Subject: Training drones for our pilot schools

Hello,

We run pilot schools and examination centres, and we need an electric six-rotor training drone on tall landing gear. Students practise and take their test on it outdoors, in dew and light drizzle. We would take 150 a year. Our own instructors do the repairs.

It must carry 2 kg: a camera or drop unit up to 300 mm tall and 150 mm long, hung underneath and clear of the ground. Our payload plates have four M4 screws on a 66 by 180 mm rectangle, and a four-pin M8 plug for 5 V at 3 A and a serial line. With that load we need 20 minutes of hover, with a fifth of the charge left. From the ground a student must see which way the nose points.

Our practice squares allow 2.1 m across the turning propellers. Between lessons the drone stands in a van bay 900 mm wide, 650 mm deep and 750 mm high, and it has to be packed by hand, without tools. One person lifts it out, so 16 kg at most with batteries and without payload.

Students land hard. A level touchdown at 1.5 m/s, fully loaded, must bend nothing. They also break things: propeller blades, landing gear and a whole arm must come off with hand keys, and the batteries must change with no tools at all.

We are aiming at 6,000 euros each, without transmitter and payload. Yours is a metalworking shop. You have told us that you can't laminate composites, and that a mould pays only for pieces needed many hundred times a year.

Regards

**Design reasoning**

**154 N to lift, 710 Wh to carry**

My mass budget is 12 kg ready to fly and 14 kg with payload. Adding up the pieces in aluminium gives about 13.7 kg, an estimate still to be weighed, so I size for the heavier case: 15.7 kg, or 154 N. Six rotors then hover at 26 N each. For control in gusts I want twice the weight, which is 52 N a rotor.

The other load cases are 50 N down on the payload floor in flight (2 kg at 2.5 g) and a touchdown at 1.5 m/s, ½ × 15.7 × 1.5² = 17.7 J. I estimate hover at 1.7 kW. Twenty minutes with a fifth in reserve needs 1,700 / 3 / 0.8 = 708 Wh.

**Folding down between the legs**

The motors sit 650 mm from the centre, so neighbours are also 650 mm apart. Propellers of 584 mm leave 66 mm between tips and measure 1,884 mm overall. The 2.1 m limit would allow a radius of 758 mm, but the arms have to fold.

Folding them sideways fails. With a hinge at 185 mm and 465 mm from there to the motor, the motor axis ends √(185² + 465²) = 500 mm from the centre, over 1,000 mm across. Removable arms would leave loose pieces and worn plugs. So the arms fold down. The arm plane is 546 mm up, and a corner arm hangs with its lamp 19.5 mm off the ground. Arms 108 mm longer would lift the body by as much and put the post antenna at 789 mm, over the bay's limit.

The two side arms stop at 75°, about 25 mm short of the skids. The satellite mast would stand at 752 mm, so it folds forward too. Packed, the drone is about 770 wide, 557 long and 681 mm high.

**A hinge that thrust closes**

Full thrust puts 52 × 0.465 = 24 N m on each hinge. With the pin at the top, a latch below would carry some 700 N all through a climb. I put the pin 16 mm below the arm's axis. Thrust then presses the sleeve's upper face on the hinge block, about 36 mm above the pin, with 670 N. The latch holds only the arm's weight, about 95 N at the hook, and landing shock.

The latch's hook is a shallow eccentric that takes up play, and a safety pin blocks it. Disc springs give the hinge about 2.3 N m of friction against 3.2 N m of weight, so a released arm sinks instead of dropping. The hinge pin is hardened 420 steel, 6 mm, in polymer bushes.

The arm is 28.575 × 0.9 mm tube in 6061. At the sleeve's end the stress is 52 × 407 / 525 mm³ = 40 MPa. Carbon of the same section would save 35 g an arm, 0.2 kg in all. The 16 kg limit doesn't need that, and aluminium tube can be sawn here.

**Direct drive, with the controller beside it**

At 4,500 rpm a propeller takes 1.5 N m. The motor gives 0.080 N m per ampere, so that is 19 A, and the controller allows 20 A. Hover takes 0.7 N m against 1.0 N m rated. Two 698 bearings carry an 8 mm shaft.

Speed controllers in the body would heat a closed space and send three phase leads through every fold. In the pod, under the motor, each controller is cooled by grooved metal, and two power leads and one signal lead cross the hinge. A rubber seal and two drains deal with drizzle, and the boards are to be varnished after soldering, with their sockets and screw terminals masked; the varnish isn't in the model yet.

A rigid propeller would reach 757 mm below the folded hinge, which is only 530 mm up, or, turned level, run into its neighbour. So the blades fold as well. Each pulls about 0.035 × 0.13 × 471² = 1,000 N on its 7 mm post, which also keeps it straight in flight.

**Batteries out of the back**

Two six-cell 16 Ah packs in series give 44.4 V × 16 Ah = 710 Wh at 3.9 kg. One six-cell voltage would double the 38 A of hover current and the copper. Packs on the top deck would cover the hatch to the arm plugs and put hands between the propellers. I hang a box below the body, with a tray that slides out between the rear arms on acetal rails. Two sprung plungers lock it, and two anti-spark plugs disconnect the packs.

A 125 A fuse protects the main lead. The regulator has two 5 V, 3 A outputs with separate limits, so a shorted payload doesn't take the flight controller down.

**Legs that spring**

Retracting legs would add drives for students to break, and fixed ones already fit the bay. Four struts splay by 20°, held at the body and again at the box floor. From there 426 mm runs free to the skid, so each foot has a stiffness of 3EI / (L³ sin² 20°) = 64 N/mm. The 17.7 J then peaks near 790 N a leg and about 420 MPa in a 19.05 × 1.2 mm tube. That would bend 6061 (276 MPa), so struts and skids are 7075 (503 MPa).

**What 150 a year pays for**

Only the blades (900 of each hand), lenses (900) and leg-tee halves (1,200) earn injection moulds. Plates, walls and panels are laser-cut, and bent where needed, so they carry no tooling. The box floor also gets two drilled countersinks. Blocks, sleeves and pods are milled from billet, with corner radii for the cutter; sleeves and pods have slit clamps for the tubes. Motor bases, bells and shafts start on the lathe. The cover is vacuum formed over a simple tool. Motors' stators and magnets, bearings, radios, connectors and packs are bought.

**Leads through the folds**

The leads from the body to the pods run inside the tubes, through rubber liners of 18 mm bore that an XT60 plug can pass. The smaller signal plug follows it. Short peg screws hold the tubes and leave their bore free. Each lead has a loop of slack in the body, since a fold draws 35 mm.

**Building and repairing**

Motors go onto pods, tubes into hinges, and pods onto tubes, so an arm is finished on the bench. The bottom plate first gets its leg sockets, box posts and battery sockets, then the arms. The electronics, top plate, side panels, mast, box walls and floor, and legs follow. Propellers and batteries go on last.

To change an arm, pull its power and signal plugs through the hatch or a side panel, and undo the block's eight M3 screws and the panel screws beside it. A blade comes off under the hub cap. A strut slides down out of its two clamps once both tees are open and the skid is off. One strut also carries the telemetry radio, on releasable ties that open by hand. Plain ties would have to be cut and replaced with every change of that strut.

**Against the brief**

- Payload of 2 kg: met, with 312 N of thrust against 154 N. The floor is 411 mm up, which leaves 111 mm under a 300 mm payload. A whip antenna hangs 97 mm ahead of centre, clear of a 150 mm payload.
- Payload plate and plug: met, with four M4 nuts on 66 × 180 mm and a four-pin M8 socket for 5 V at 3 A and a serial line. Each battery rail's middle screw lies within the plate's area, where a button head would stand 1.7 mm below the floor and hold the plate off it. These two are therefore countersunk, flush with the floor. The rails' other screws sit 84 mm from centre, clear of a plate as long as a 150 mm payload.
- Twenty minutes of hover: to be tested. The sum gives 20 minutes with nothing to spare. Cold or aged packs would fall short, so the packs must gain capacity or the frame lose mass.
- Nose direction: two red lamps ahead, four green elsewhere, and red front skid sleeves. Visibility is to be tested.
- Across the propellers: met, 1,884 mm of 2,100 mm.
- Van bay, packed by hand: met, 770 × 557 × 681 mm in 900 × 650 × 750 mm.
- Mass of 16 kg: met on the 13.7 kg estimate, which is 1.7 kg over my budget.
- Landing at 1.5 m/s: the struts hold on paper, at 420 of 503 MPa, but only if the feet slide outward freely. Feet that grip stiffen the legs and raise the peak. Even 790 N a leg means about 20 g, and some 1.9 kN on each latch instead of 95 N. The gripping case and the latches' hooks and pins have to be worked out before release; clamps, tees, the loaded box floor and the whole gear are to be tested. A one-sided or toe-first landing can bend a tube. I accept that, since the brief asks only that a level landing bend nothing, and a tube can be changed with hand keys.
- Drizzle: to be tested. The motors stay open for cooling, and the top plate's latch notches open into the body. The windings need a coating against corrosion, and the notches a cover.
- Repairs with hand keys: met for blades, landing gear and a whole arm. A signal lead soldered to the distribution board would need an iron at every change of arm, so it has a plug there, as the power leads have.
- Batteries without tools: met, with two plungers, two plugs and hook-and-loop straps.
- 6,000 euros: not costed; parts and shop hours have yet to be added up. Sawn tube, flat laser-cut plates and only a few moulds serve it.

design.py (build123d, millimetres) builds the pieces and their assembly, and ends with product, the parts list, where each made piece names the folder of its shop programs. Its other words: bodies: what moves as one, the first standing still; joins: how the copies of a body hold; joints: a tree, each at 0 in the pose drawn; stops: copies that meet at the end of a range; springs: their two ends; cables: drawn only; order: each copy with the way it comes from, and how far; show: about six seconds of the product at work; yearly: how many are made in a year; spec: the ratings, loads, sizes and flows of such a product; drives: what moves each axis; tools: tool points with their payload; balances: it walks, flies, swims or balances. Part 1 of 3:

FILE: design.py
"""Six-rotor training drone: folding arms, folding propellers, battery box and tall skids. The nose is +x."""

from functools import cache
from math import asin, cos, degrees, hypot, radians, sin, tan

from build123d import *


WALL_T, TRAY_T, FRAME_T, PLATE_T = 0.91, 1.52, 2.28, 3.04
ARM_D, ARM_WALL = 28.575, 0.9
LEG_D, LEG_WALL = 19.05, 1.2
ARM_BORE, LEG_BORE = 28.7, 19.15
PITCH = {2: 0.4, 2.5: 0.45, 3: 0.5, 4: 0.7, 5: 0.8, 6: 1, 8: 1.25}
CLEAR = {2: 2.2, 2.5: 2.7, 3: 3.4, 4: 4.5, 5: 5.3, 8: 8.4}
TAP_DEPTH, TAP_RUNOUT = 8, 2
ESC_THREAD, LENS_THREAD, MOTOR_THREAD, SOCKET_THREAD = 4.5, 4.5, 9, 9.5
LEAD_IN, SMALL_LEAD_IN = 0.5, 0.3
# Screws in metal are set with removable threadlocker; nuts lock by a nylon ring, lens screws and mast collar by a nylon patch

# ---- Layout. Rotors 1 to 6 go clockwise from the front left; the odd ones turn clockwise
MOTOR_R, HINGE_R, ARM_Z = 650, 185, 546
BEARINGS = [30, -30, -90, -150, 150, 90]
PROP_ANGLES = [8, 12, 30, 76, 130, 115]
SIDE_ARMS = (3, 6)
FOLD, SIDE_FOLD = 90, 75  # the side arms stop short of the skids
PLATE_GAP = 45
HALF_GAP = PLATE_GAP / 2
DECK_Z, ROOF_Z = ARM_Z - HALF_GAP, ARM_Z + HALF_GAP
BELLY_Z, TOP_Z = DECK_Z - FRAME_T, ROOF_Z + FRAME_T

# ---- Centre body
BODY_APOTHEM, LOBE_W, PANEL_APOTHEM, PANEL_PLAY = 145, 40, 140.5, 0.3
PANEL_BEND, PANEL_R, PANEL_FLANGE, PANEL_SCREW, PANEL_THREAD = 60, 0.91, 13, (-26, 13), 7  # flanges screwed to the hinge blocks; a panel comes off to reach the plugs
PANEL_HOLE_AT = (45, 6)  # lead hole
SPACER_D = 7.938
SPACERS = [(sx * x, sy * y) for x, y in ((49, 72), (122, 36)) for sx in (1, -1) for sy in (1, -1)]
HATCH_L, HATCH_W, HATCH_R = 140, 90, 20
CLINCH_HOLE, SMA_HOLE, LEAD_HOLE = {3: 4.2, 4: 5.4}, 6.5, 8
COVER_L, COVER_W, COVER_H, COVER_T, COVER_NOSE, COVER_DRAFT = 156, 96, 24, 1.5, (36, 22), 12
COVER_FLANGE = (176, 112)
COVER_SCREWS = [(-83, 46), (-83, -46), (72, 46), (72, -46)]
GROMMETS, GROMMET_HOLE = [(86, 34), (86, -34)], 28
RADIO_LEAD_AT, MAST_LEAD_AT, TAP_LEAD_AT, PAYLOAD_SOCKET_AT = (-80, 98), (104, 16), (-76, -16), (80, 98)

# ---- Tube clamps: a slit ear, drawn shut by an M3 screw
EAR_W, EAR_OUT, EAR_L, EAR_SCREW, EAR_R, EAR_SEAT = 12, 9.7, 12, 5.7, 5, 5.5
SLIT_W, SLIT_SAW_D, SLIT_RUN, SOCKET_SLIT = 1, 40, 16, 12
COLLAR_D, COLLAR_L, ENGAGED, CABLE_BORE, LINER_BORE = 33, 31, 45, 20, 18  # an XT60 plug passes the liners

# ---- Arm hinge; x runs outward from the hinge line, z up from the arm's axis
HINGE_W, FACE_X, BLOCK_X = 36, -8, -40
CHIN_X, CHIN_Z = -15, -33  # the chin stops the folded arm, and squares the block on the bottom plate's edge
PIN_Z, PIN_D, LUG_R, LUG_W = -16, 6, 5.5, 22.8
BUSH_D, BUSH_L, BUSH_FLANGE, BUSH_PRESS = 7, 10, (11, 0.5), 0.04
GRIP_Y = LUG_W / 2 + BUSH_FLANGE[1]
# The pin's head slides in one cheek, so the disc springs under its nut squeeze both bush flanges with 1,200 N: 2.3 N m of friction against 3.2 N m of the arm's weight
PIN_HEAD, PIN_L, PIN_THREAD, PIN_PLAY = (11, 8), 43, 11, 0.04
DISC_D, DISC_BORE, DISC_FREE, DISC_FITTED = 12.5, 6.2, 5.1, 4.5
KEY_D, KEY_L, KEY_Z, KEY_END, KEY_SLOT = 3, 14, 5, 9, (3.175, 3.2)  # a cross pin turns the hinge pin with the arm, so that its nut stays set
UPPER_SCREWS, LOWER_SCREWS = ([(x, y) for x in row for y in (13, -13)] for row in ((-35, -13), (-35, -20)))
BLOCK_WINDOW = (-24, -2, 14, 20)
LATCH_AT, LATCH_W, LATCH_SLOT, LATCH_FLOOR, LATCH_LIFT = (-21, 17), 8, 8.2, 12.5, 16
LATCH_TAIL, LATCH_TAIL_Z, LATCH_TOP, LATCH_HEEL, LATCH_TOE = 23, 6, 11, 7, 11.5
# The hook's face is a self-locking eccentric: the spring turns it down until the arm is tight on its stop; throat, toe and safety pin leave it room either way
HOOK_ECCENTRIC, LATCH_TAKE_UP = 2, 3.5
LATCH_PIN_L, THROAT_PLAY, SAFETY_PLAY = 35, 1.3, 1.5
RELIEF_X = FACE_X + 0.15  # the sleeve's face falls back toward the hinge pin, so that only its top bears
DOWEL_D, CATCH_AT, SAFETY_D, PARK_AT = 4, (-2.5, 17.5), 4, (16.5, 20.5)  # the safety pin is parked clear of the latch while the arm is folded
SAFETY_AT = (2.5, LATCH_AT[1] + LATCH_TOP + SAFETY_D / 2 + SAFETY_PLAY)
SPRING_X, SPRING_D, SPRING_WIRE, SPRING_SEAT, SPRING_FREE = -34.5, 5.5, 0.6, 1.5, 17
SPRING_L = LATCH_AT[1] + LATCH_TAIL_Z - LATCH_FLOOR + 2 * SPRING_SEAT
ROOT_X, PEG_X, PEG_HOLE, FORK_PLAY, CHEEK_R = 27, 21, 3.2, 0.6, 7.6  # a short screw from each side pegs the tube and leaves its bore free
HORN_W, HORN_TOP, SHOULDER_Z, SHOULDER_CHAMFER, POCKET_X, POCKET_Z = 20, 35.5, 14, 5, 10, 11
FORK_TOP, FORK_X, HEEL = PIN_Z + LUG_R + 2.5, LUG_R + 3, (18, 9)
RECESS_D, RECESS_DEPTH = 28, 3  # the stop faces stay apart round the leads
SLEEVE_END = ROOT_X + COLLAR_L
TUBE_X = SLEEVE_END - ENGAGED

# ---- Motor pod; x runs outward from the motor's axis
POD_W, POD_HALF_H, POD_RIM, POD_BELLY_R = 40, 17, 14, 10
POD_BACK, POD_STEP, POD_FRONT, POD_PEG_X = -59, -40, 38.5, -52
POD_END = POD_BACK - COLLAR_L
BAY_X, BAY_W, BAY_FLOOR, BAY_R, PILLAR_R = (-37.5, 36), 35, -11.5, 3.3, 4
PLATE_SCREWS = [(x, y) for x in (-34.5, 34.5) for y in (15.5, -15.5)]
FIN_PITCH, FIN_GROOVE, FIN_DEPTH, FIN_SPAN = 6, 3.175, 2.5, (-12, 30)  # cooling grooves
DRAINS, DRAIN_D = [(-33.5, 0), (33.5, 0)], 3
ESC_SCREWS, LEDGE_R, ESC_LIFT, ESC_T = [(-23, 11.3), (23, -11.3)], 3.2, 2, 1.6
ESC_X, ESC_W, ESC_NECK_X, ESC_NECK_W = (-36.5, 35), 33, 29.5, 20
ESC_POWER_X, ESC_PHASE_X, ESC_PHASE_PITCH, ESC_SIGNAL_AT, ESC_LAMP_AT = -25, 25, 3.5, (-32, 0), (31, 0)
PHASE_PINS, PHASE_HOLE = [(ESC_PHASE_X, j * ESC_PHASE_PITCH) for j in (1, 0, -1)], 1.9  # the MR30 socket's pins
MR30_SIZE, MR30_FOOT, MR30_LIFT = (28, 11.8, 5.3), 3, 1.4  # socket and plug lie over the bridges
PAD_AT, PAD_SIZE = 11, (16, 24, 2.5)  # the board squeezes the pad by a fifth
ARM_L = MOTOR_R + POD_END + ENGAGED - HINGE_R - TUBE_X
LENS_H, LENS_WALL, LENS_EDGE_R, LENS_DRAFT = 7, 1.8, 4, 3
LAMP_Z, LAMP_SCREW_Y, LAMP_SIZE, LAMP_T, LAMP_HOLE, LENS_SEAT = -3, 13.5, (33, 13), 1, 7, 4.4
LEAD_OFFSET = 4.3  # the arm's two power leads run this far off the axis
PHASE_D, SEAL_PITCH, SEAL_T, SEAL_PRESS = 2.4, 5, 3, 0.8  # a rubber seal shuts the motor plate round the phase leads

# ---- Motor, a 6215 outrunner
MOUNT_Z = POD_RIM + PLATE_T
MOTOR_PCD, PLATE_BORE = 30, 16
BASE_D, BASE_T, BASE_HUB_D, STATOR_Z, STATOR_H = 64, 2.5, 41, 7, 15
BASE_H = STATOR_Z + STATOR_H
STATOR_ID, STATOR_D, SLOTS, POLES = 38, 62, 24, 28
VENT_R, VENT_W, VENT_ARC, VENTS, LIGHTENING_D = 25.5, 7, 30, 6, 6
SHAFT_D, BEARING_D, BEARING_W, RACE_D, SHOULDER_D = 8, 19, 6, 11, 17  # 698 bearings, clearance C3
RING_D, RING_ID, RING_Z, AIR_GAP = 68, 66, (5, 28), 0.4
BELL_TOP, BELL_SPIGOT, BELL_HUB, BELL_CONE = 31, 25.5, (28, 23), (60, 29)
SPOKES, SPOKE_W, BELL_WINDOW = 6, 4.5, (16, 29)
SHAFT_HEAD_H, SHAFT_END, CAP_T = 2, 0.3, 3
BEARING_FLOAT, WAVE_WASHER = 0.6, (16, 18.8, 0.8)

# ---- Folding propeller, 23 x 9.5 inch: 25 N at 3,100 rpm in hover, 52 N and 1.5 N m at 4,500 rpm
# Blades are paired by their moment and trimmed at the tip's underside; bell and propeller are each balanced to G6.3, the bell with putty above its magnets
BLADE_PIVOT, HUB_END_R, HUB_BLOCK, HUB_T, POST_D, HUB_SCREW_Y = 22, 9, (23.6, 30), 3, 7, 10
ROOT_R, ROOT_T, SHIM_T, SHIM_D, BLADE_EDGE, BLADE_FOLD = 10, 4.5, 0.5, 16, 0.8, 90
RUBBER_T, RUBBER_FITTED = 1.5, 1.2  # a rubber washer gives each blade its friction
ROOT_TOP = HUB_T + SHIM_T + ROOT_T
HUB_H = ROOT_TOP + SHIM_T + RUBBER_FITTED
BLADE_ROWS = [  # from the pivot; leading edge, trailing edge, blade angle, thickness, rise
    (16, ROOT_R, -ROOT_R, 0, ROOT_T, 0), (40, 14, -20, 13, 4.4, 0.5), (68, 18, -30, 20, 4.3, 1.5), (98, 19, -31, 17.5, 4.1, 3),
    (130, 17, -28, 14, 3.7, 4.5), (162, 15, -25, 12, 3.3, 6), (194, 12, -21, 10, 2.8, 8), (224, 9, -17, 9, 2.3, 10),
    (250, 5, -14, 8, 1.8, 11.5), (270, -2, -11, 7.5, 1.3, 13)]
AIRFOIL = [(0, 0), (0.08, 0.55), (0.3, 1), (0.55, 0.85), (0.8, 0.45), (1, 0)]  # share of chord, share of thickness

# ---- Landing gear
SPLAY, TRACK, STRUT_X, SKID_L = 20, 578, 49, 518
FOAM_D, FOAM_WALL, FOAM_L, FOAM_X = 34, 8, 170, 88
SKID_Z = FOAM_D / 2
LEG_SPAN = (BELLY_Z - SKID_Z) / cos(radians(SPLAY))
SOCKET_W, SOCKET_FLANGE, SOCKET_L, SOCKET_D, SOCKET_FLOOR, SOCKET_SCREWS = 37, 12, 46, 24, 9, (28, 25)
STRUT_L = round(LEG_SPAN - SOCKET_FLOOR - LEG_D / 2 - 0.5)
CLAMP_H, CLAMP_TONGUE, CLAMP_HEEL, CLAMP_SCREWS = 14, 29, 13, (12, 22)
TEE_D, TEE_RUN, TEE_BRANCH, TEE_GAP, TEE_BOLT, TEE_WEB, TEE_BOSS_R, TEE_CROWN = 24, 21, 32, 0.6, 15.5, 4.3, 4.5, 12.5
TEE_STRUT_BOLT = 24  # a bolt through the strut, like the one through the skid

# ---- Battery box
BOX_L, BOX_OPENING, POST_W, POST_H = 210, 140, 9.525, 108
BOX_W = BOX_OPENING + 2 * POST_W
POSTS = [(sx * (BOX_L - POST_W) / 2, sy * (BOX_OPENING + POST_W) / 2) for sx in (1, -1) for sy in (1, -1)]
FLOOR_Z = BELLY_Z - POST_H
FLOOR_L, FLOOR_W, WING_L, WING_WINDOW = 214, 266, 204, (44, 26, 101)
SIDE_SCREW_Z, END_SCREW_Z, WALL_H = 38, 30, 102
SLOT_W, SLOT_H, SLOT_PITCH = 5, 60, 26
PAYLOAD_NUTS = [(i * 33, j * 90) for i in (1, -1) for j in (1, -1)]  # four M4 for a payload's plate
RAIL_L, RAIL_W, RAIL_H, RAIL_Y, RAIL_GROOVE, RAIL_SCREWS = 190, 12, 9, 72.5, (3, 1.9, 3.3), (-84, 0, 84)
SINK_R = 6.72 / 2  # countersink for an M3 head: the rails' middle screws lie flush under a payload's plate
RAIL_RAMP, RAIL_LIP, RAIL_TOE = 15, 60, (0.8, 0.5)  # ramps lift the tray off the floor; a short lip with flared ends holds it down and lets it tip as it leaves
TRAY_L, TRAY_W, TRAY_R, TRAY_NOSE, DOOR_W, DOOR_H, PACK_STOP = 195, 139, 1.52, 22, 148, 84, (124, 14)  # the door passes between the folded rear arms
TRAY_Z = FLOOR_Z + RAIL_GROOVE[0]
DOOR_X = -BOX_L / 2
PACK, PACK_X, MAT_T, PACK_LEAD_Z = (190, 63, 76), -6, 2, 52  # 6S 16 Ah
STRAP_X, STRAP_W, STRAP_T = (-50, 45), 20, 1.2
HANDLE_T, HANDLE_OUT, HANDLE_BAR, HANDLE_GRIP, HANDLE_W, HANDLE_SCREW_Y = 7.94, 38, 8, 84, 126, 46.5
KNOB_OUT, KNOB_Y, KNOB_PIN, KNOB_LIFT, PLUNGER_D, PLUNGER_L = 12, 56, 5, 5, 8, 16  # two sprung plungers in the handle drop into the floor's lip
KNOB_X, LIP_L, LIP_W = DOOR_X - TRAY_T - KNOB_OUT, 19, 132
HANDLE_Z = FLOOR_Z - FRAME_T + KNOB_LIFT + PLUNGER_L - HANDLE_T
HEADER_H, HEADER_L, HEADER_SCREW_Y = 19.05, 139, 63
HEADER_Z = BELLY_Z - HEADER_H / 2
QS8_Y, QS8_BODY, QS8_SCREWS, QS8_PINS = 36, (28, 14), 38, 14  # the QS8 panel socket's face

# ---- Mast and antennas; in 7075 it bears 19 N at the puck, and is what bends in a harder knock
MAST_X, FOOT_D, FOOT_T, FOOT_POST, FOOT_PCD = 128, 31, 3, (12, 19), 22
MAST_PIVOT_Z, TONGUE_W, TONGUE_H, KNUCKLE_D, KNUCKLE_THREAD, KNUCKLE_STEM = 14, 4, 8, 8, 21, (6.5, 62)
MAST_PIN_D, MAST_COLLAR_H, MAST_UNSCREW, ROD_D, ROD_L, ROD_SOCKET = 3, 14, 900, 4, 107, 20
KNUCKLE_THREAD_FROM, COLLAR_RELIEF = 10, (8.2, 6)  # the collar's plain skirt passes over the tongue and jams on the foot
SEAT_D, SEAT_T, SEAT_STEM, SEAT_SOCKET, PUCK_D, PUCK_H = 31, 2, (8, 11), 10, 72, 15
POST_AT, POST_EAR_R, DECK_WHIP_AT, FLOOR_WHIP_AT = (-165, -60), 14, (62, -64), (97, 55)
SMA_D, SMA_PITCH, SMA_L, SMA_NUT_H, SMA_FOOT = 6.35, 0.706, 8, 2, 2.3
RADIO, RADIO_DOWN, TIE_AT = (16, 26, 120), 215, (-42, 0, 42)

# ---- Electronics
PDB_APOTHEM, PDB_T, PDB_LIFT, STACK = 58, 2, 6, (40, 68)
PDB_Z = DECK_Z + PDB_LIFT
XT60_AT, XT60_SIZE, SIGNAL_AT, SIGNAL_SIZE, TERMINAL_AT, TERMINAL = (44, -4), (30, 16, 8), (46, 9), (14, 7.5, 7), (31, 11), (9, 9, 10)
XT60_PINS = [(XT60_AT[0] + 2, XT60_AT[1] + j * 7.2 / 2) for j in (-1, 1)]  # the XT60PW's pins: minus, plus
SIGNAL_PINS = [(SIGNAL_AT[0] + 2, SIGNAL_AT[1] + j * 2.5 / 2) for j in (-1, 1)]
TERMINALS, TERMINAL_PITCH = [(TERMINAL_AT[0], j * TERMINAL_AT[1]) for j in (1, -1)], 2.54  # plus, minus; sixteen pins each
TERMINAL_HOLE, TERMINAL_THREAD, LUG_PALM, LUG_BARREL = 1.45, 8, (10, 1.5), (7.5, 8, 20)
PDB_AUX_X, PDB_AUX_PITCH, PDB_BUS_AT, PDB_TAP_AT = -54, 2.5, (-22, 0), (-22, -24)
LOOP_AT, LOOP_R, SMALL_LOOP_R = 110, 15, 10  # slack in the body, outside the cover's screws: a fold draws 35 mm of each power lead
PAIR_PITCH, PAYLOAD_PAIR_Y = 2.2, 83  # the 5 V pairs; the payload's lies on the deck, between spacers and leg screws
STANDOFF_H, DAMPER_H, CARRIER, FC, FC_PAD_T = 12, 12, (72, 80), (68, 44, 16), 2
DAMPER_STUD, DAMPER_SOCKET = 5, 4  # four soft balls of 0.5 N/mm under 82 g: 25 Hz, half the rotors' speed in hover
CARRIER_Z = PDB_Z + PDB_T + STANDOFF_H + DAMPER_H
FC_Z = CARRIER_Z + TRAY_T + FC_PAD_T
REGULATOR_X, REGULATOR, RECEIVER_X, RECEIVER = -108, (30, 50, 14), 118, (24, 40, 11)
MODEM_X, MODEM = -112, (26, 44, 12)
SENSOR_X, SENSOR, FUSE_X, FUSE, FUSE_SCREWS, PIN_Y = 0, (30, 20, 16), -48, (48, 20, 18), 30, QS8_Y + QS8_PINS / 2

BASE_UP = (Align.CENTER, Align.CENTER, Align.MIN)
BASE_DOWN = (Align.CENTER, Align.CENTER, Align.MAX)


# ---------------------------------------------------------------- shared features
def polar(r, angle):
    return r * cos(radians(angle)), r * sin(radians(angle))


def turned(point, angle):
    return Vector(*point).rotate(Axis.Z, angle)


def tapped(d, depth=TAP_DEPTH, runout=TAP_RUNOUT):
    """A blind thread with its tap-drill run-out, at the current locations."""
    Hole(d / 2, depth)
    Hole((d - PITCH[d]) / 2, depth + runout)


def outline(points):
    """A polygon whose corners are (x, y) or (x, y, radius)."""
    with BuildSketch(mode=Mode.PRIVATE) as sketch:
        with BuildLine():
            Polyline([p[:2] for p in points], close=True)
        make_face()
        for p in points:
            if len(p) > 2:
                fillet(sketch.vertices().sort_by_distance((p[0], p[1], 0))[0], p[2])
    return sketch.sketch


def revolved(points):
    """The body of revolution of a half section (r, z)."""
    with BuildPart(mode=Mode.PRIVATE) as part:
        revolve(Plane.XZ * outline(points), Axis.Z)
    return part.part


def clamp_section(outer_d, bore_d):
    """A collar with its ear toward +y."""
    with BuildSketch(mode=Mode.PRIVATE) as sketch:
        Circle(outer_d / 2)
        Rectangle(EAR_W, bore_d / 2 + EAR_OUT, align=(Align.CENTER, Align.MIN))
        fillet([v for v in sketch.vertices() if 1 < v.Y < outer_d / 2], EAR_R)
    return sketch.sketch


def clamp_cuts(mouth, bore_d, depth, screw_at=EAR_L / 2, run=SLIT_RUN):
    """Bore, lead-in, slit and screw hole of a clamp. mouth: z out of the bore, y toward the ear."""
    r = bore_d / 2
    with Locations(mouth):
        CounterSinkHole(r, r + LEAD_IN, depth, 90)
    with Locations(mouth * Pos(0, r - 1 + SLIT_SAW_D / 2, -run) * Rot(0, 90, 0)):
        Cylinder(SLIT_SAW_D / 2, SLIT_W, mode=Mode.SUBTRACT)
        Box(run + 1, SLIT_SAW_D, SLIT_W, align=(Align.MAX, Align.CENTER, Align.CENTER), mode=Mode.SUBTRACT)
    with Locations(clamp_screw(mouth, bore_d, screw_at)):
        Cylinder(3, EAR_W, align=BASE_UP, mode=Mode.SUBTRACT)
        Hole(CLEAR[3] / 2, EAR_SEAT)
        Hole(3 / 2, EAR_W + 2)


def clamp_screw(mouth, bore_d, screw_at=EAR_L / 2):
    return mouth * Pos(EAR_SEAT, bore_d / 2 + EAR_SCREW, -screw_at) * Rot(0, 90, 0)


def ear_trim(mouth, *root_radius):
    """Cuts the ear of an arm collar back to its first 12 mm."""
    top = ARM_BORE / 2 + EAR_OUT + EAR_R
    side = outline([(EAR_L, top), (EAR_L, COLLAR_D / 2, EAR_R), (COLLAR_L, COLLAR_D / 2, *root_radius), (COLLAR_L, top)])
    extrude(mouth * Rot(0, 90, 0) * side, amount=COLLAR_D / 2, both=True, mode=Mode.SUBTRACT)


# ---------------------------------------------------------------- centre body
def at_blocks(points):
    return [turned((HINGE_R + x, y), b) for b in BEARINGS for x, y in points]


def leg_y(z):
    return TRACK / 2 - (z - SKID_Z) * tan(radians(SPLAY))


LEGS = [(turn, x) for turn in (0, 180) for x in (STRUT_X, -STRUT_X)]
SOCKET_HOLES = [turned((x + i * SOCKET_SCREWS[0] / 2, leg_y(BELLY_Z) + j * SOCKET_SCREWS[1] / 2), turn) for turn, x in LEGS for i in (1, -1) for j in (1, -1)]
STACK_HOLES = [(i * STACK[0] / 2, j * STACK[1] / 2) for i in (1, -1) for j in (1, -1)]
HEADER_HOLES = [(DOOR_X + POST_W / 2, j * HEADER_SCREW_Y) for j in (1, -1)]
FUSE_HOLES = [(FUSE_X + i * FUSE_SCREWS / 2, PIN_Y) for i in (1, -1)]
FOOT_HOLES = [polar(FOOT_PCD / 2, a) for a in (60, 180, 300)]
CLINCH_HOLES = COVER_SCREWS + [(MAST_X + x, y) for x, y in FOOT_HOLES]


def body_plate(lobe_x, screws):
    """What both plates share: a hexagon with a lobe for each hinge block, and the screw holes."""
    with BuildSketch(mode=Mode.PRIVATE) as sketch:
        RegularPolygon(BODY_APOTHEM, 6, major_radius=False, rotation=30)
        with PolarLocations(0, 6, 30):
            Rectangle(HINGE_R + lobe_x, LOBE_W, align=(Align.MIN, Align.CENTER))
        fillet(sketch.vertices(), 3)
        with Locations(*at_blocks(screws), *SPACERS):
            Circle(CLEAR[3] / 2, mode=Mode.SUBTRACT)
    return sketch.sketch


def make_bottom_plate():
    with BuildPart() as part:
        with BuildSketch():
            add(body_plate(CHIN_X, LOWER_SCREWS))
            for holes, d in (([*SOCKET_HOLES, *POSTS, *STACK_HOLES, *HEADER_HOLES, *FUSE_HOLES], CLEAR[3]), (GROMMETS, GROMMET_HOLE),
                             ([RADIO_LEAD_AT, TAP_LEAD_AT], LEAD_HOLE), ([PAYLOAD_SOCKET_AT], CLEAR[8])):
                with Locations(*holes):
                    Circle(d / 2, mode=Mode.SUBTRACT)
        extrude(amount=FRAME_T)
    return part.part


def make_top_plate():
    with BuildPart() as part:
        with BuildSketch():
            add(body_plate(FACE_X - 1, UPPER_SCREWS))
            with Locations((POST_AT[0] + POST_EAR_R / 2, POST_AT[1])):  # ear for the post antenna
                SlotCenterToCenter(POST_EAR_R, 2 * POST_EAR_R)
            RectangleRounded(HATCH_L, HATCH_W, HATCH_R, mode=Mode.SUBTRACT)
            with PolarLocations(HINGE_R, 6, 30):  # notches for the latches
                RectangleRounded(2 * (LATCH_TAIL + 3 - LATCH_AT[0]), LATCH_W + 1.5, 2, mode=Mode.SUBTRACT)
            for holes, d in ((at_blocks(UPPER_SCREWS), CLEAR[3]), (CLINCH_HOLES, CLINCH_HOLE[3]), ([POST_AT, DECK_WHIP_AT], SMA_HOLE), ([MAST_LEAD_AT], LEAD_HOLE)):
                with Locations(*holes):
                    Circle(d / 2, mode=Mode.SUBTRACT)
        extrude(amount=FRAME_T)
    return part.part


PANEL_H, PANEL_SLOT = PLATE_GAP - PANEL_PLAY, (CLEAR[3] + 1, CLEAR[3])
PANEL_HALF = (PANEL_APOTHEM * cos(radians(PANEL_BEND)) - HINGE_W / 2) / sin(radians(PANEL_BEND))  # to the hinge block's side
PANEL_SCREW_OUT = HINGE_R + PANEL_SCREW[0] - PANEL_APOTHEM * sin(radians(PANEL_BEND)) - PANEL_HALF * cos(radians(PANEL_BEND))


def make_side_panel():
    """Its two flanges turn outward and lie on the sides of two hinge blocks."""
    tip = Vector(PANEL_HALF, 0) + Vector(polar(PANEL_FLANGE, PANEL_BEND))
    inner_tip = tip + Vector(polar(WALL_T, PANEL_BEND + 90))
    side = [(PANEL_HALF, 0, PANEL_R + WALL_T), (tip.X, tip.Y), (inner_tip.X, inner_tip.Y), (PANEL_HALF - WALL_T * tan(radians(PANEL_BEND / 2)), WALL_T, PANEL_R)]
    with BuildPart() as part:
        extrude(Plane.XZ * outline(side + [(-p[0], *p[1:]) for p in side[::-1]]), amount=PANEL_H / 2, both=True)
        with Locations((*PANEL_HOLE_AT, WALL_T)):
            Hole(LEAD_HOLE / 2, WALL_T)
        for j in (1, -1):
            with BuildSketch(Plane(Pos(j * PANEL_HALF, 0, 0) * Rot(0, -j * PANEL_BEND, 0))):
                with Locations((j * PANEL_SCREW_OUT, PANEL_SCREW[1])):
                    SlotOverall(*PANEL_SLOT)
            extrude(amount=WALL_T, mode=Mode.SUBTRACT)
    return part.part


def make_spacer():
    with BuildPart() as part:
        Cylinder(SPACER_D / 2, PLATE_GAP, align=BASE_UP)
        chamfer(part.edges().filter_by(GeomType.CIRCLE), 0.3)
        with Locations(Pos(0, 0, PLATE_GAP), Rot(180, 0, 0)):
            tapped(3)
    return part.part


def cover_dome(inset):
    """The cover's raised part, a hexagon with its narrow end forward; inset by the wall it is the forming tool."""
    back, nose, half = -COVER_L / 2, COVER_L / 2, COVER_W / 2
    corners = [(back, -half), (COVER_NOSE[0], -half), (nose, -COVER_NOSE[1]), (nose, COVER_NOSE[1]), (COVER_NOSE[0], half), (back, half)]
    with BuildPart(mode=Mode.PRIVATE) as dome:
        with BuildSketch():
            Polygon(*corners, align=None)
            if inset:
                offset(amount=-inset, kind=Kind.INTERSECTION)
        extrude(amount=COVER_H - inset, taper=COVER_DRAFT)
        fillet(dome.edges().filter_by(Plane.XY, reverse=True), 14 - inset)
        fillet(dome.edges().group_by(Axis.Z)[-1], 6 - inset)
    return dome.part


def make_cover():
    with BuildPart() as part:
        with BuildSketch():
            RectangleRounded(*COVER_FLANGE, 8)
            with Locations(*COVER_SCREWS):
                Circle(CLEAR[3] / 2, mode=Mode.SUBTRACT)
        extrude(amount=COVER_T)
        add(cover_dome(0))
        add(cover_dome(COVER_T), mode=Mode.SUBTRACT)
    return part.part


def make_carrier():
    """The flight controller's plate, on four dampers."""
    with BuildPart() as part:
        with BuildSketch():
            RectangleRounded(CARRIER[0], FC[1] + 4, 4)
            RectangleRounded(STACK[0] + 12, CARRIER[1], 6)
            with Locations(*STACK_HOLES):
                Circle(CLEAR[3] / 2, mode=Mode.SUBTRACT)
        extrude(amount=TRAY_T)
    return part.part


def make_distribution_board():
    with BuildPart() as part:
        with BuildSketch() as sketch:
            RegularPolygon(PDB_APOTHEM, 6, major_radius=False)
            fillet(sketch.vertices(), 6)
            with Locations(*STACK_HOLES):
                Circle(3.2 / 2, mode=Mode.SUBTRACT)
            with Locations(*[turned(pin, b) for b in BEARINGS for pin in XT60_PINS]):  # plated
                Circle(2.7 / 2, mode=Mode.SUBTRACT)
            with Locations(*[turned(pin, b) for b in BEARINGS for pin in SIGNAL_PINS]):  # plated
                Circle(1.1 / 2, mode=Mode.SUBTRACT)
            with Locations(*TERMINALS):
                with GridLocations(TERMINAL_PITCH, TERMINAL_PITCH, 4, 4):
                    Circle(TERMINAL_HOLE / 2, mode=Mode.SUBTRACT)
        extrude(amount=PDB_T)
    return part.part


# ---------------------------------------------------------------- arm hinge
DOWEL_SEAT = DOWEL_D - 0.02  # a press fit
PANEL_SEATS = [Pos(PANEL_SCREW[0], j * HINGE_W / 2, PANEL_SCREW[1]) * Rot(-90 * j, 0, 0) for j in (1, -1)]


def make_hinge_block():
    with BuildPart() as part:
        with BuildSketch(Plane.XZ):
            add(outline([(BLOCK_X, HALF_GAP), (BLOCK_X, -HALF_GAP), (CHIN_X, -HALF_GAP), (CHIN_X, CHIN_Z), (FACE_X, CHIN_Z), (FACE_X, HALF_GAP)]))
            with Locations(BLOCK_WINDOW[:2]):
                RectangleRounded(*BLOCK_WINDOW[2:], 5, mode=Mode.SUBTRACT)
        extrude(amount=HINGE_W / 2, both=True)
        with BuildSketch(Plane.XZ):  # lug
            with Locations((0, PIN_Z)):
                Circle(LUG_R)
                Rectangle(-FACE_X, 2 * LUG_R, align=(Align.MAX, Align.CENTER))
        extrude(amount=LUG_W / 2, both=True)
        with Locations(*[Pos(0, j * LUG_W / 2, PIN_Z) * Rot(-90 * j, 0, 0) for j in (1, -1)]):
            CounterSinkHole(BUSH_D / 2, BUSH_D / 2 + SMALL_LEAD_IN, LUG_W, 90)
        with Locations(Pos(LATCH_AT[0], HINGE_W / 2, LATCH_AT[1]) * Rot(-90, 0, 0)):
            CounterSinkHole(DOWEL_SEAT / 2, DOWEL_SEAT / 2 + SMALL_LEAD_IN, HINGE_W, 90)
        slot = [(LATCH_SLOT / 2, LATCH_FLOOR), (LATCH_SLOT / 2, HALF_GAP - LEAD_IN), (LATCH_SLOT / 2 + LEAD_IN, HALF_GAP)]
        extrude(Plane.YZ.offset(BLOCK_X) * outline(slot + [(-y, z) for y, z in slot[::-1]]), amount=FACE_X - BLOCK_X, dir=(1, 0, 0), mode=Mode.SUBTRACT)
        with Locations((SPRING_X, 0, LATCH_FLOOR)):
            Hole(3, SPRING_SEAT)
        with Locations(Pos(FACE_X, 0, 0) * Rot(0, 90, 0)):
            Hole(CABLE_BORE / 2, FACE_X - BLOCK_X)
        with Locations(*[(x, y, HALF_GAP) for x, y in UPPER_SCREWS], *[Pos(x, y, -HALF_GAP) * Rot(180, 0, 0) for x, y in LOWER_SCREWS]):
            tapped(3)
        with Locations(*PANEL_SEATS):
            tapped(3, PANEL_THREAD)
    return part.part


SLEEVE_MOUTH = Plane((SLEEVE_END, 0, 0), x_dir=(0, -1, 0), z_dir=(1, 0, 0)).location


def sleeve(fold):
    """The arm's half of the hinge. Its face bears on the block in flight, its heel when it is folded by fold degrees."""
    about_pin = lambda x, z, turn: tuple(turned((x, z), turn) + Vector(0, PIN_Z))[:2]
    heel = [about_pin(FACE_X, -HEEL[0], fold), about_pin(FACE_X, -HEEL[1], fold), about_pin(-CHEEK_R, -0.5, fold)]
    knuckle = (*about_pin(-CHEEK_R / cos(radians(fold / 2)), 0, fold / 2), CHEEK_R)
    with BuildPart() as part:
        with BuildSketch(Plane.XZ):
            add(outline([(RELIEF_X, PIN_Z + 3), (FACE_X, CATCH_AT[1]), (FACE_X, HALF_GAP + 3), (CATCH_AT[0], HORN_TOP, 3), (6, HORN_TOP, 5), (ROOT_X, POD_HALF_H),
                         (ROOT_X, -POD_HALF_H), (ROOT_X - 3, -POD_HALF_H, EAR_R), *heel, knuckle, (-CHEEK_R, PIN_Z + 0.5)]))
        extrude(amount=HINGE_W / 2, both=True)
        extrude(SLEEVE_MOUTH * clamp_section(COLLAR_D, ARM_BORE), amount=COLLAR_L, dir=(-1, 0, 0))
        ear_trim(SLEEVE_MOUTH)
        edge = HINGE_W / 2
        for j in (1, -1):  # shoulders beside the latch horn
            step = [(HORN_W / 2, SHOULDER_Z), (edge - SHOULDER_CHAMFER, SHOULDER_Z), (edge, SHOULDER_Z - SHOULDER_CHAMFER), (edge, HORN_TOP), (HORN_W / 2, HORN_TOP)]
            extrude(Plane.YZ.offset(FACE_X) * outline([(j * y, z) for y, z in step]), amount=ROOT_X - FACE_X, dir=(1, 0, 0), mode=Mode.SUBTRACT)
        with BuildSketch(Plane.YZ.offset(FACE_X)):  # latch pocket
            with Locations((0, POCKET_Z)):
                RectangleRounded(LATCH_SLOT, HORN_TOP, 3, align=(Align.CENTER, Align.MIN))
        extrude(amount=POCKET_X - FACE_X, mode=Mode.SUBTRACT)
        with BuildSketch(Plane.YZ.offset(FACE_X)):  # fork
            with Locations((FORK_PLAY / 2, FORK_TOP)):
                RectangleRounded(2 * GRIP_Y + FORK_PLAY, HORN_TOP, 3, align=(Align.CENTER, Align.MAX))
        extrude(amount=FORK_X - FACE_X, mode=Mode.SUBTRACT)
        clamp_cuts(SLEEVE_MOUTH, ARM_BORE, ENGAGED)
        with Locations(Pos(FACE_X, 0, 0) * Rot(0, -90, 0)):
            CounterBoreHole(CABLE_BORE / 2, RECESS_D / 2, RECESS_DEPTH, TUBE_X - FACE_X)
        with BuildSketch(Plane.XZ):
            for at, d in (((0, PIN_Z), PIN_D), (SAFETY_AT, SAFETY_D + 0.1), (PARK_AT, SAFETY_D + 0.1), ((PEG_X, 0), 3)):
                with Locations(at):
                    Circle(d / 2)
        extrude(amount=edge, both=True, mode=Mode.SUBTRACT)
        for (x, z), y, d, depth in (((0, PIN_Z), edge, PIN_HEAD[0], edge), (CATCH_AT, HORN_W / 2, DOWEL_SEAT, HORN_W)):
            with Locations(Pos(x, y, z) * Rot(-90, 0, 0)):
                CounterSinkHole(d / 2, d / 2 + SMALL_LEAD_IN, depth, 90)
        with BuildSketch(Plane.XZ.offset(-edge)):  # slot for the pin's key
            with Locations((KEY_END / 2, PIN_Z)):
                SlotCenterToCenter(KEY_END, KEY_SLOT[0])
        extrude(amount=KEY_SLOT[1], mode=Mode.SUBTRACT)
    return part.part


def make_corner_sleeve():
    return sleeve(FOLD)


def make_side_sleeve():
    return sleeve(SIDE_FOLD)


def make_latch():
    """A rocker about its pivot: thumb pad and spring inboard, hook with a lead-in ramp outboard.
    Shut, it wedges on the catch pin. Its heel stops the thumb, and its toe the spring while the arm is folded."""
    catch_x, catch_z = CATCH_AT[0] - LATCH_AT[0], CATCH_AT[1] - LATCH_AT[1]
    hook_r, roof = hypot(catch_x, catch_z + HOOK_ECCENTRIC) + DOWEL_D / 2, catch_z + DOWEL_D / 2 + THROAT_PLAY
    meets_floor = lambda reach, turn: (LATCH_FLOOR - LATCH_AT[1] + reach * sin(radians(turn))) / cos(radians(turn))
    toe, heel = meets_floor(LATCH_TOE, LATCH_TAKE_UP), meets_floor(LATCH_HEEL, LATCH_LIFT)
    pad = LATCH_TAIL_Z + 5.5
    with BuildSketch(mode=Mode.PRIVATE) as throat:
        add(outline([(LATCH_TOE, toe), (hook_r, toe), (hook_r + 1, roof), (15, roof, 3)]))
        with Locations((0, -HOOK_ECCENTRIC)):
            Circle(hook_r, mode=Mode.INTERSECT)
        fillet(throat.vertices().sort_by_distance((hook_r, roof, 0))[0], 1.7)
    with BuildPart() as part:
        with BuildSketch(Plane.XZ):
            add(outline([(-LATCH_TAIL, LATCH_TAIL_Z, 1), (-LATCH_TAIL, pad, 2.5), (-10, pad, 6), (0, LATCH_TOP, 6), (30, LATCH_TOP, 1.2), (30, 4.5), (22.5, -2.2),
                         (catch_x, -2.2), (LATCH_TOE, toe), (-2, -4, 3), (-LATCH_HEEL, heel), (-LATCH_HEEL - 1, LATCH_TAIL_Z, 1.7)]))
            add(throat.sketch, mode=Mode.SUBTRACT)
            Circle((DOWEL_D + 0.03) / 2, mode=Mode.SUBTRACT)
        extrude(amount=LATCH_W / 2, both=True)
        with Locations(Pos(SPRING_X - LATCH_AT[0], 0, LATCH_TAIL_Z) * Rot(180, 0, 0)):
            Hole(3, SPRING_SEAT)
    return part.part


def make_latch_spring():
    with BuildPart() as part:
        with BuildSketch():
            Circle(SPRING_D / 2)
            Circle(SPRING_D / 2 - SPRING_WIRE, mode=Mode.SUBTRACT)
        extrude(amount=SPRING_L)
    return part.part


HEAD_R, SHANK_R = (PIN_HEAD[0] - PIN_PLAY) / 2, (PIN_D - PIN_PLAY) / 2
HINGE_PIN = [(HEAD_R - LEAD_IN, PIN_HEAD[1]), (HEAD_R, PIN_HEAD[1] - LEAD_IN), (HEAD_R, 0), (SHANK_R, 0, LEAD_IN),
             (SHANK_R, PIN_THREAD - PIN_L), (PIN_D / 2, PIN_THREAD - PIN_L), (PIN_D / 2, LEAD_IN - PIN_L), (PIN_D / 2 - LEAD_IN, -PIN_L)]


def make_hinge_pin():
    """Its end has an M6 thread."""
    with BuildPart() as part:
        add(revolved([(0, PIN_HEAD[1]), *HINGE_PIN, (0, -PIN_L)]))
        with Locations((0, 0, KEY_Z)):
            Cylinder(KEY_D / 2, PIN_HEAD[0], rotation=(0, 90, 0), mode=Mode.SUBTRACT)
    return part.part


def tube(d, wall, length):
    with BuildPart(mode=Mode.PRIVATE) as part:
        with BuildSketch():
            Circle(d / 2)
            Circle(d / 2 - wall, mode=Mode.SUBTRACT)
        extrude(amount=length)
    return part.part


ARM_HOLES = [PEG_X - TUBE_X, MOTOR_R + POD_PEG_X - HINGE_R - TUBE_X]


def make_arm_tube():
    with BuildPart() as part:
        add(tube(ARM_D, ARM_WALL, ARM_L))
        with Locations(*[(0, 0, z) for z in ARM_HOLES]):
            Cylinder(PEG_HOLE / 2, 2 * ARM_D, rotation=(90, 0, 0), mode=Mode.SUBTRACT)
    return part.part


# ---------------------------------------------------------------- pod and lamp
POD_MOUTH = Plane((POD_END, 0, 0), x_dir=(0, 0, 1), z_dir=(-1, 0, 0)).location
POD_NOSE = Plane((POD_FRONT, 0, 0), x_dir=(0, 1, 0), z_dir=(1, 0, 0)).location
LAMP_HOLES = [(LAMP_SCREW_Y, LAMP_Z), (-LAMP_SCREW_Y, LAMP_Z)]


def pod_section(top_corner):
    half = POD_W / 2
    return [(-half, -POD_HALF_H, POD_BELLY_R), (half, -POD_HALF_H, POD_BELLY_R), (half, POD_RIM, *top_corner), (-half, POD_RIM, *top_corner)]


def bay_outline(ledges):
    """The controller's bay between four screw pillars; its lowest part leaves two ledges for the board's screws."""
    pillar = [abs(v) - PILLAR_R for v in PLATE_SCREWS[0]]
    ledge = [abs(v) - LEDGE_R for v in ESC_SCREWS[0]] if ledges else pillar
    corner = lambda end, i, j, x, y: [(end, j * y, BAY_R), (i * x, j * y, 2), (i * x, j * BAY_W / 2, BAY_R)]
    return outline(corner(BAY_X[0], -1, -1, *pillar) + corner(BAY_X[1], 1, -1, *ledge)[::-1] + corner(BAY_X[1], 1, 1, *pillar) + corner(BAY_X[0], -1, 1, *ledge)[::-1])


def make_pod():
    """A tub for the speed controller, which it cools, on a clamp collar."""
    with BuildPart() as part:
        extrude(Plane.YZ.offset(POD_BACK) * outline(pod_section(())), amount=POD_FRONT - POD_BACK)
        with BuildSketch(Plane.YZ.offset(POD_BACK)):
            with Locations((0, POD_RIM)):
                Trapezoid(POD_W, POD_HALF_H - POD_RIM, 45, align=(Align.CENTER, Align.MIN))
        extrude(amount=POD_STEP - POD_BACK)
        extrude(POD_MOUTH * clamp_section(COLLAR_D, ARM_BORE), amount=COLLAR_L, dir=(1, 0, 0))
        ear_trim(POD_MOUTH, BAY_R)
        clamp_cuts(POD_MOUTH, ARM_BORE, ENGAGED)
        for floor, ledges in ((BAY_FLOOR + ESC_LIFT, False), (BAY_FLOOR, True)):
            extrude(Plane.XY.offset(floor) * bay_outline(ledges), amount=POD_RIM - floor, dir=(0, 0, 1), mode=Mode.SUBTRACT)
        with Locations(*[(u, v, BAY_FLOOR + ESC_LIFT) for u, v in ESC_SCREWS]):
            tapped(2.5, ESC_THREAD, 1)
        with Locations(*[(u, v, POD_RIM) for u, v in PLATE_SCREWS]):
            tapped(3)
        with Locations(POD_MOUTH):
            Hole(CABLE_BORE / 2, BAY_X[0] + 1 - POD_END)
        with Locations((POD_PEG_X, 0, 0)):  # M3, through both walls
            Cylinder(3 / 2, POD_W, rotation=(90, 0, 0), mode=Mode.SUBTRACT)
        with Locations(*[(u, v, BAY_FLOOR) for u, v in DRAINS]):
            Hole(DRAIN_D / 2, POD_HALF_H + BAY_FLOOR)
        with Locations(POD_NOSE):
            with Locations(*LAMP_HOLES):
                tapped(2, LENS_THREAD, 1.5)
            with Locations((0, LAMP_Z)):
                Hole(LAMP_HOLE / 2, POD_FRONT - BAY_X[1])
        with BuildSketch(Plane.XY.offset(-POD_HALF_H)):
            with Locations((sum(FIN_SPAN) / 2, 0)):
                with GridLocations(0, FIN_PITCH, 1, 3):
                    SlotCenterToCenter(FIN_SPAN[1] - FIN_SPAN[0], FIN_GROOVE)
        extrude(amount=FIN_DEPTH, mode=Mode.SUBTRACT)
    return part.part


MOTOR_HOLES = [polar(MOTOR_PCD / 2, a) for a in (45, 135, 225, 315)]


def make_motor_plate():
    with BuildPart() as part:
        with BuildSketch():
            with Locations((POD_STEP + 0.3, 0)):
                RectangleRounded(POD_FRONT - POD_STEP - 0.3, POD_W, 2, align=(Align.MIN, Align.CENTER))
            Circle(PLATE_BORE / 2, mode=Mode.SUBTRACT)
            for holes, d in ((PLATE_SCREWS, CLEAR[3]), (MOTOR_HOLES, CLEAR[4])):
                with Locations(*holes):
                    Circle(d / 2, mode=Mode.SUBTRACT)
            with Locations((-ESC_PHASE_X, 0)):  # way for the phase leads
                SlotCenterToCenter(2 * SEAL_PITCH, VENT_W, rotation=90, mode=Mode.SUBTRACT)
        extrude(amount=PLATE_T)
    return part.part


def make_phase_seal():
    """It stays on the motor's leads; pushed out, it lets their plug through the slot."""
    with BuildPart() as part:
        with BuildSketch():
            SlotCenterToCenter(2 * SEAL_PITCH, VENT_W + SEAL_PRESS, rotation=90)
            with GridLocations(0, SEAL_PITCH, 1, 3):
                Circle(PHASE_D / 2, mode=Mode.SUBTRACT)
        extrude(amount=SEAL_T)
    return part.part


def make_controller_board():
    with BuildPart() as part:
        with BuildSketch() as sketch:
            Rectangle(2 * ESC_NECK_X, ESC_W)
            with Locations((ESC_X[0], 0)):
                Rectangle(ESC_X[1] - ESC_X[0], ESC_NECK_W, align=(Align.MIN, Align.CENTER))
            fillet(sketch.vertices(), 2.5)
            with Locations(*ESC_SCREWS):
                Circle(CLEAR[2.5] / 2, mode=Mode.SUBTRACT)
            with Locations((ESC_POWER_X, LEAD_OFFSET), (ESC_POWER_X, -LEAD_OFFSET)):  # plated, for 14 AWG
                Circle(2.5 / 2, mode=Mode.SUBTRACT)
            with Locations(*PHASE_PINS):  # plated
                Circle(PHASE_HOLE / 2, mode=Mode.SUBTRACT)
        extrude(amount=ESC_T)
    return part.part


def make_lamp_board():
    with BuildPart() as part:
        with BuildSketch():
            RectangleRounded(*LAMP_SIZE, 4)
            with Locations((LAMP_SCREW_Y, 0), (-LAMP_SCREW_Y, 0)):
                Circle(CLEAR[2] / 2, mode=Mode.SUBTRACT)
        extrude(amount=LAMP_T)
    return part.part


def lens_body(inset):
    with BuildPart(mode=Mode.PRIVATE) as body:
        with BuildSketch():
            add(outline(pod_section((6,))))
            if inset:
                offset(amount=-inset)
        extrude(amount=LENS_H - inset, taper=LENS_DRAFT)
        fillet(body.edges().group_by(Axis.Z)[-1], LENS_EDGE_R - inset)
    return body.part


def make_lens():
    with BuildPart() as part:
        add(lens_body(0))
        add(lens_body(LENS_WALL), mode=Mode.SUBTRACT)
        with Locations(*[(u, v, LAMP_T) for u, v in LAMP_HOLES]):  # bosses that hold the lamp board down
            Cone(2.9, 3.1, LENS_H - LAMP_T - 1.2, align=BASE_UP)
        with Locations(*[(u, v, LENS_SEAT) for u, v in LAMP_HOLES]):
            Cone(2.05, 2.1, LENS_H - LENS_SEAT, align=BASE_UP, mode=Mode.SUBTRACT)
            Hole(CLEAR[2] / 2, LENS_SEAT)
    return part.part


# ---------------------------------------------------------------- motor
def bearing_bore(z, way):
    """The lower bearing takes the thrust, in a light press (K7); the upper one slides (H7)."""
    r, depth = (BEARING_D / 2 - 0.005, BEARING_W) if way > 0 else (BEARING_D / 2 + 0.008, BEARING_W + BEARING_FLOAT)
    floor = z + way * depth
    return [(r + 0.3, z), (r, z + way * 0.3), (r, floor), (SHOULDER_D / 2, floor)]


SEAT_R = STATOR_ID / 2 - 0.02  # room for the adhesive
BASE_OUTSIDE = [(SEAT_R - LEAD_IN, BASE_H), (SEAT_R, BASE_H - LEAD_IN), (SEAT_R, STATOR_Z), (BASE_HUB_D / 2, STATOR_Z), (BASE_HUB_D / 2, BASE_T), (BASE_D / 2, BASE_T),
                (BASE_D / 2, LEAD_IN), (BASE_D / 2 - LEAD_IN, 0)]
LIGHTENING_HOLES = [polar(MOTOR_PCD / 2 - 0.7, a) for a in (0, 90, 180, 270)]


def make_motor_base():
    with BuildPart() as part:
        add(revolved(BASE_OUTSIDE + bearing_bore(0, 1) + bearing_bore(BASE_H, -1)[::-1]))
        with BuildSketch():
            with PolarLocations(0, VENTS):
                SlotArc(Edge.make_circle(VENT_R, start_angle=-VENT_ARC / 2, end_angle=VENT_ARC / 2), VENT_W)
            with Locations(*LIGHTENING_HOLES):
                Circle(LIGHTENING_D / 2)
        extrude(amount=BASE_H, mode=Mode.SUBTRACT)
        with Locations(Rot(180, 0, 0)):
            with Locations(*MOTOR_HOLES):
                tapped(4, MOTOR_THREAD, 2.5)
    return part.part


BELL_BORE = SHAFT_D - 0.02  # press fit on the shaft
SPIGOT_R = RING_ID / 2 - 0.02
BELL_UNDERSIDE = [(RACE_D / 2, BASE_H), (RACE_D / 2, BELL_HUB[1]), (BELL_HUB[0] / 2, BELL_HUB[1]), (BELL_HUB[0] / 2, BELL_SPIGOT), (SPIGOT_R - LEAD_IN, BELL_SPIGOT),
                  (SPIGOT_R, BELL_SPIGOT + LEAD_IN), (SPIGOT_R, RING_Z[1]), (RING_D / 2, RING_Z[1])]
BELL_TOPSIDE = [(BELL_CONE[0] / 2, BELL_TOP), (RING_D / 2, BELL_CONE[1])]
HUB_HOLES = [(0, HUB_SCREW_Y), (0, -HUB_SCREW_Y)]


def make_bell():
    with BuildPart() as part:
        add(revolved(BELL_UNDERSIDE + BELL_TOPSIDE[::-1] + [(BELL_BORE / 2 + 0.3, BELL_TOP), (BELL_BORE / 2, BELL_TOP - 0.3), (BELL_BORE / 2, BASE_H)]))
        with BuildSketch(Plane.XY.offset(BASE_H)) as windows:
            Circle(BELL_WINDOW[1])
            Circle(BELL_WINDOW[0], mode=Mode.SUBTRACT)
            with PolarLocations(0, SPOKES):
                Rectangle(RING_D, SPOKE_W, align=(Align.MIN, Align.CENTER), mode=Mode.SUBTRACT)
            fillet(windows.vertices(), 3)
            with Locations(*HUB_HOLES):  # M3, through
                Circle(3 / 2)
        extrude(amount=BELL_TOP - BASE_H, mode=Mode.SUBTRACT)
    return part.part


JOURNAL_R = SHAFT_D / 2 + 0.003  # k5
SHAFT = [(JOURNAL_R - LEAD_IN, SHAFT_END), (JOURNAL_R, SHAFT_END + LEAD_IN), (JOURNAL_R, BELL_TOP), (RACE_D / 2 - 0.02, BELL_TOP),
         (RACE_D / 2 - 0.02, BELL_TOP + SHAFT_HEAD_H - LEAD_IN), (RACE_D / 2 - 0.02 - LEAD_IN, BELL_TOP + SHAFT_HEAD_H)]

def make_shaft():
    """Its head holds the bell against the thrust and centres the propeller."""
    with BuildPart() as part:
        add(revolved([(0, SHAFT_END), *SHAFT, (0, BELL_TOP + SHAFT_HEAD_H)]))
        with Locations(Pos(0, 0, SHAFT_END) * Rot(180, 0, 0)):
            tapped(4, MOTOR_THREAD, 2.5)
    return part.part


def make_bearing_spacer():
    with BuildPart() as part:
        Cylinder(RACE_D / 2, BASE_H - 2 * BEARING_W, align=BASE_UP)
        Hole((SHAFT_D + 0.1) / 2)
    return part.part


def make_shaft_cap():
    with BuildPart() as part:
        Cylinder(RACE_D / 2, CAP_T, align=BASE_UP)
        Hole(CLEAR[4] / 2)
    return part.part


# ---------------------------------------------------------------- propeller
POST_HOLES = [(BLADE_PIVOT, 0), (-BLADE_PIVOT, 0)]


@cache
def hub_outline():
    x, y, tip = HUB_BLOCK[0] / 2, HUB_BLOCK[1] / 2, BLADE_PIVOT + HUB_END_R
    quarter = [(tip, -7, 7.5), (tip, 7, 7.5), (x, y), (-x, y)]
    return outline(quarter + [(-p[0], -p[1], *p[2:]) for p in quarter])


def make_hub():
    """The blades turn on its two posts and stop against its middle block."""
    with BuildPart() as part:
        extrude(hub_outline(), amount=HUB_T, dir=(0, 0, 1))
        Box(*HUB_BLOCK, HUB_H, align=BASE_UP)
        with Locations(*POST_HOLES):
            Cylinder(POST_D / 2, HUB_H, align=BASE_UP)
        with BuildSketch():
            Circle(RACE_D / 2)
            for holes, d in ((HUB_HOLES, CLEAR[3]), (POST_HOLES, 3)):
                with Locations(*holes):
                    Circle(d / 2)
        extrude(amount=HUB_H, mode=Mode.SUBTRACT)
    return part.part


def make_hub_cap():
    with BuildPart() as part:
        with BuildSketch():
            add(hub_outline())
            Circle(SHAFT_D / 2, mode=Mode.SUBTRACT)
            with Locations(*HUB_HOLES, *POST_HOLES):
                Circle(CLEAR[3] / 2, mode=Mode.SUBTRACT)
        extrude(amount=PLATE_T)
    return part.part


def blade_section(row, hand):
    """An aerofoil with small lands at both edges; the first row is the flat root."""
    x, lead, trail, angle, thick, rise = row
    edge = thick if row is BLADE_ROWS[0] else BLADE_EDGE
    chord = [(lead + (trail - lead) * share, (thick - edge) * fat) for share, fat in AIRFOIL]
    upper, lower = ([Vector(x, hand * y, rise + y * tan(radians(angle)) + side * edge / 2 + part * t) for y, t in chord] for side, part in ((1, 0.8), (-1, -0.2)))
    steps = [share for share, _ in AIRFOIL]
    return Face(Wire([Edge.make_spline(upper, parameters=steps), Edge.make_line(upper[-1], lower[-1]),
                      Edge.make_spline(lower[::-1], parameters=[1 - s for s in steps[::-1]]), Edge.make_line(lower[0], upper[0])]))


def blade(hand):
    """hand 1 leads toward +y and turns anticlockwise."""
    with BuildPart() as part:
        with BuildSketch():
            Circle(ROOT_R)
            Rectangle(BLADE_ROWS[0][0], 2 * ROOT_R, align=(Align.MIN, Align.CENTER))
            Circle((POST_D + 0.2) / 2, mode=Mode.SUBTRACT)
        extrude(amount=ROOT_T / 2, both=True)
        loft([blade_section(row, hand) for row in BLADE_ROWS])
    return part.part


def make_blade_ccw():
    return blade(1)


def make_blade_cw():
    return blade(-1)


# ---------------------------------------------------------------- landing gear; z runs up the strut, y outboard
SOCKET_MOUTH = Pos(0, 0, -SOCKET_L) * Rot(0, 180, 0)
LEVEL = Rot(-SPLAY, 0, 0)  # the horizontal plane, seen from a strut
CLAMP_MOUTH = Pos(0, 0, CLAMP_H)
CLAMP_LIFT = CLAMP_HEEL * sin(radians(SPLAY))
CLAMP_HOLES = [(i * CLAMP_SCREWS[0] / 2, -CLAMP_SCREWS[1]) for i in (1, -1)]


def make_leg_socket():
    with BuildPart() as part:
        with BuildSketch(Plane.XY.offset(-SOCKET_FLANGE)):
            RectangleRounded(SOCKET_W, LEG_BORE + 2 * EAR_OUT, 4)
        extrude(amount=2 * SOCKET_FLANGE)
        split(bisect_by=Plane(LEVEL), keep=Keep.BOTTOM)
        extrude(SOCKET_MOUTH * clamp_section(SOCKET_D, LEG_BORE), amount=SOCKET_L - SOCKET_FLANGE, dir=(0, 0, 1))
        clamp_cuts(SOCKET_MOUTH, LEG_BORE, SOCKET_L - SOCKET_FLOOR, run=SOCKET_SLIT)
        with Locations(LEVEL):
            with GridLocations(*SOCKET_SCREWS, 2, 2):
                tapped(3, SOCKET_THREAD)
    return part.part


def make_strut_clamp():
    """Ties a strut to the box floor."""
    with BuildPart() as part:
        with BuildSketch():
            add(clamp_section(SOCKET_D, LEG_BORE))
            add(outline([(SOCKET_D / 2, 0), (-SOCKET_D / 2, 0), (-SOCKET_D / 2, -CLAMP_TONGUE, 4), (SOCKET_D / 2, -CLAMP_TONGUE, 4)]))
        extrude(amount=CLAMP_H)
        split(bisect_by=Plane(LEVEL).offset(-CLAMP_LIFT), keep=Keep.TOP)
        clamp_cuts(CLAMP_MOUTH, LEG_BORE, CLAMP_H, CLAMP_H / 2, CLAMP_H + 1)
        with Locations(Rot(180, 0, 0)):  # the strut comes from below
            CounterSinkHole(LEG_BORE / 2, LEG_BORE / 2 + LEAD_IN, CLAMP_H, 90)
        with Locations(LEVEL * Pos(0, 0, -CLAMP_LIFT) * Rot(0, 180, 0)):
            with Locations(*CLAMP_HOLES):
                Hole(3 / 2, CLAMP_H + 2)
    return part.part


STRUT_HOLE = TEE_STRUT_BOLT - (LEG_SPAN - SOCKET_FLOOR - STRUT_L)


def make_strut():
    with BuildPart() as part:
        add(tube(LEG_D, LEG_WALL, STRUT_L))
        with Locations((0, 0, STRUT_HOLE)):
            Cylinder(3.2 / 2, 2 * LEG_D, rotation=(90, 0, 0), mode=Mode.SUBTRACT)
    return part.part


def make_skid():
    with BuildPart() as part:
        add(tube(LEG_D, LEG_WALL, SKID_L))
        with Locations(*[(0, 0, SKID_L / 2 + j * STRUT_X) for j in (1, -1)]):
            Cylinder(3.2 / 2, 2 * LEG_D, rotation=(90, 0, 0), mode=Mode.SUBTRACT)
    return part.part


def make_skid_sleeve():
    with BuildPart() as part:
        add(tube(FOAM_D, FOAM_WALL, FOAM_L))
    return part.part


TEE_BOLTS, TUBE_BOLTS = [(TEE_BOLT, TEE_BOLT), (-TEE_BOLT, TEE_BOLT)], [(0, 0), (0, TEE_STRUT_BOLT)]


def tee_grooves(reach):
    with BuildPart(mode=Mode.PRIVATE) as grooves:
        Cylinder(LEG_D / 2, 2 * reach, rotation=(0, 90, 0))
        with BuildSketch(Plane.XZ):
            Circle(LEG_D / 2)
        extrude(amount=-reach)
    return grooves.part


def make_tee_half():
    """Two of these clamp the skid (along x) and a strut (along y)."""
    with BuildPart() as part:
        Cylinder(TEE_D / 2, 2 * TEE_RUN + 2, rotation=(0, 90, 0))
        with BuildSketch(Plane.XZ):
            Circle(TEE_D / 2 - 0.25)
        extrude(amount=-TEE_BRANCH - 1)
        with BuildSketch(Plane.XY.offset(TEE_GAP / 2)):
            with Locations((0, TEE_BOLT / 2 + TEE_BOSS_R / 2)):
                RectangleRounded(2 * (TEE_BOLT + TEE_BOSS_R), TEE_BOLT + TEE_BOSS_R, TEE_BOSS_R)
        extrude(amount=TEE_WEB - TEE_GAP / 2, taper=1.5)
        with BuildSketch(Plane.XY.offset(TEE_GAP / 2)):  # drafts the three ends
            with Locations((0, TEE_BRANCH)):
                Rectangle(2 * TEE_RUN, TEE_BRANCH + TEE_D, align=(Align.CENTER, Align.MAX))
        extrude(amount=TEE_D, taper=1.5, mode=Mode.INTERSECT)
        with Locations(*[(x, y, TEE_CROWN) for x, y in TUBE_BOLTS]):  # seats for the bolts through skid and strut
            Cone(TEE_BOSS_R, TEE_BOSS_R - 0.5, 3, align=BASE_DOWN)
        add(tee_grooves(2 * TEE_BRANCH), mode=Mode.SUBTRACT)
        with Locations(*[(x, y, TEE_CROWN) for x, y in TEE_BOLTS + TUBE_BOLTS]):
            Hole(CLEAR[3] / 2, TEE_CROWN)
    return part.part


# ---------------------------------------------------------------- battery box
CLAMP_Z = FLOOR_Z + CLAMP_LIFT
FLOOR_CLAMP_HOLES = [turned((x + u, leg_y(CLAMP_Z) + v), turn) for turn, x in LEGS for u, v in CLAMP_HOLES]
KNOB_HOLES = [(KNOB_X, j * KNOB_Y) for j in (1, -1)]
RAIL_HOLES = [(x, j * (RAIL_Y + 1.5)) for j in (1, -1) for x in RAIL_SCREWS]
FLUSH_HOLES = RAIL_HOLES[1::3]  # the middle one of each rail
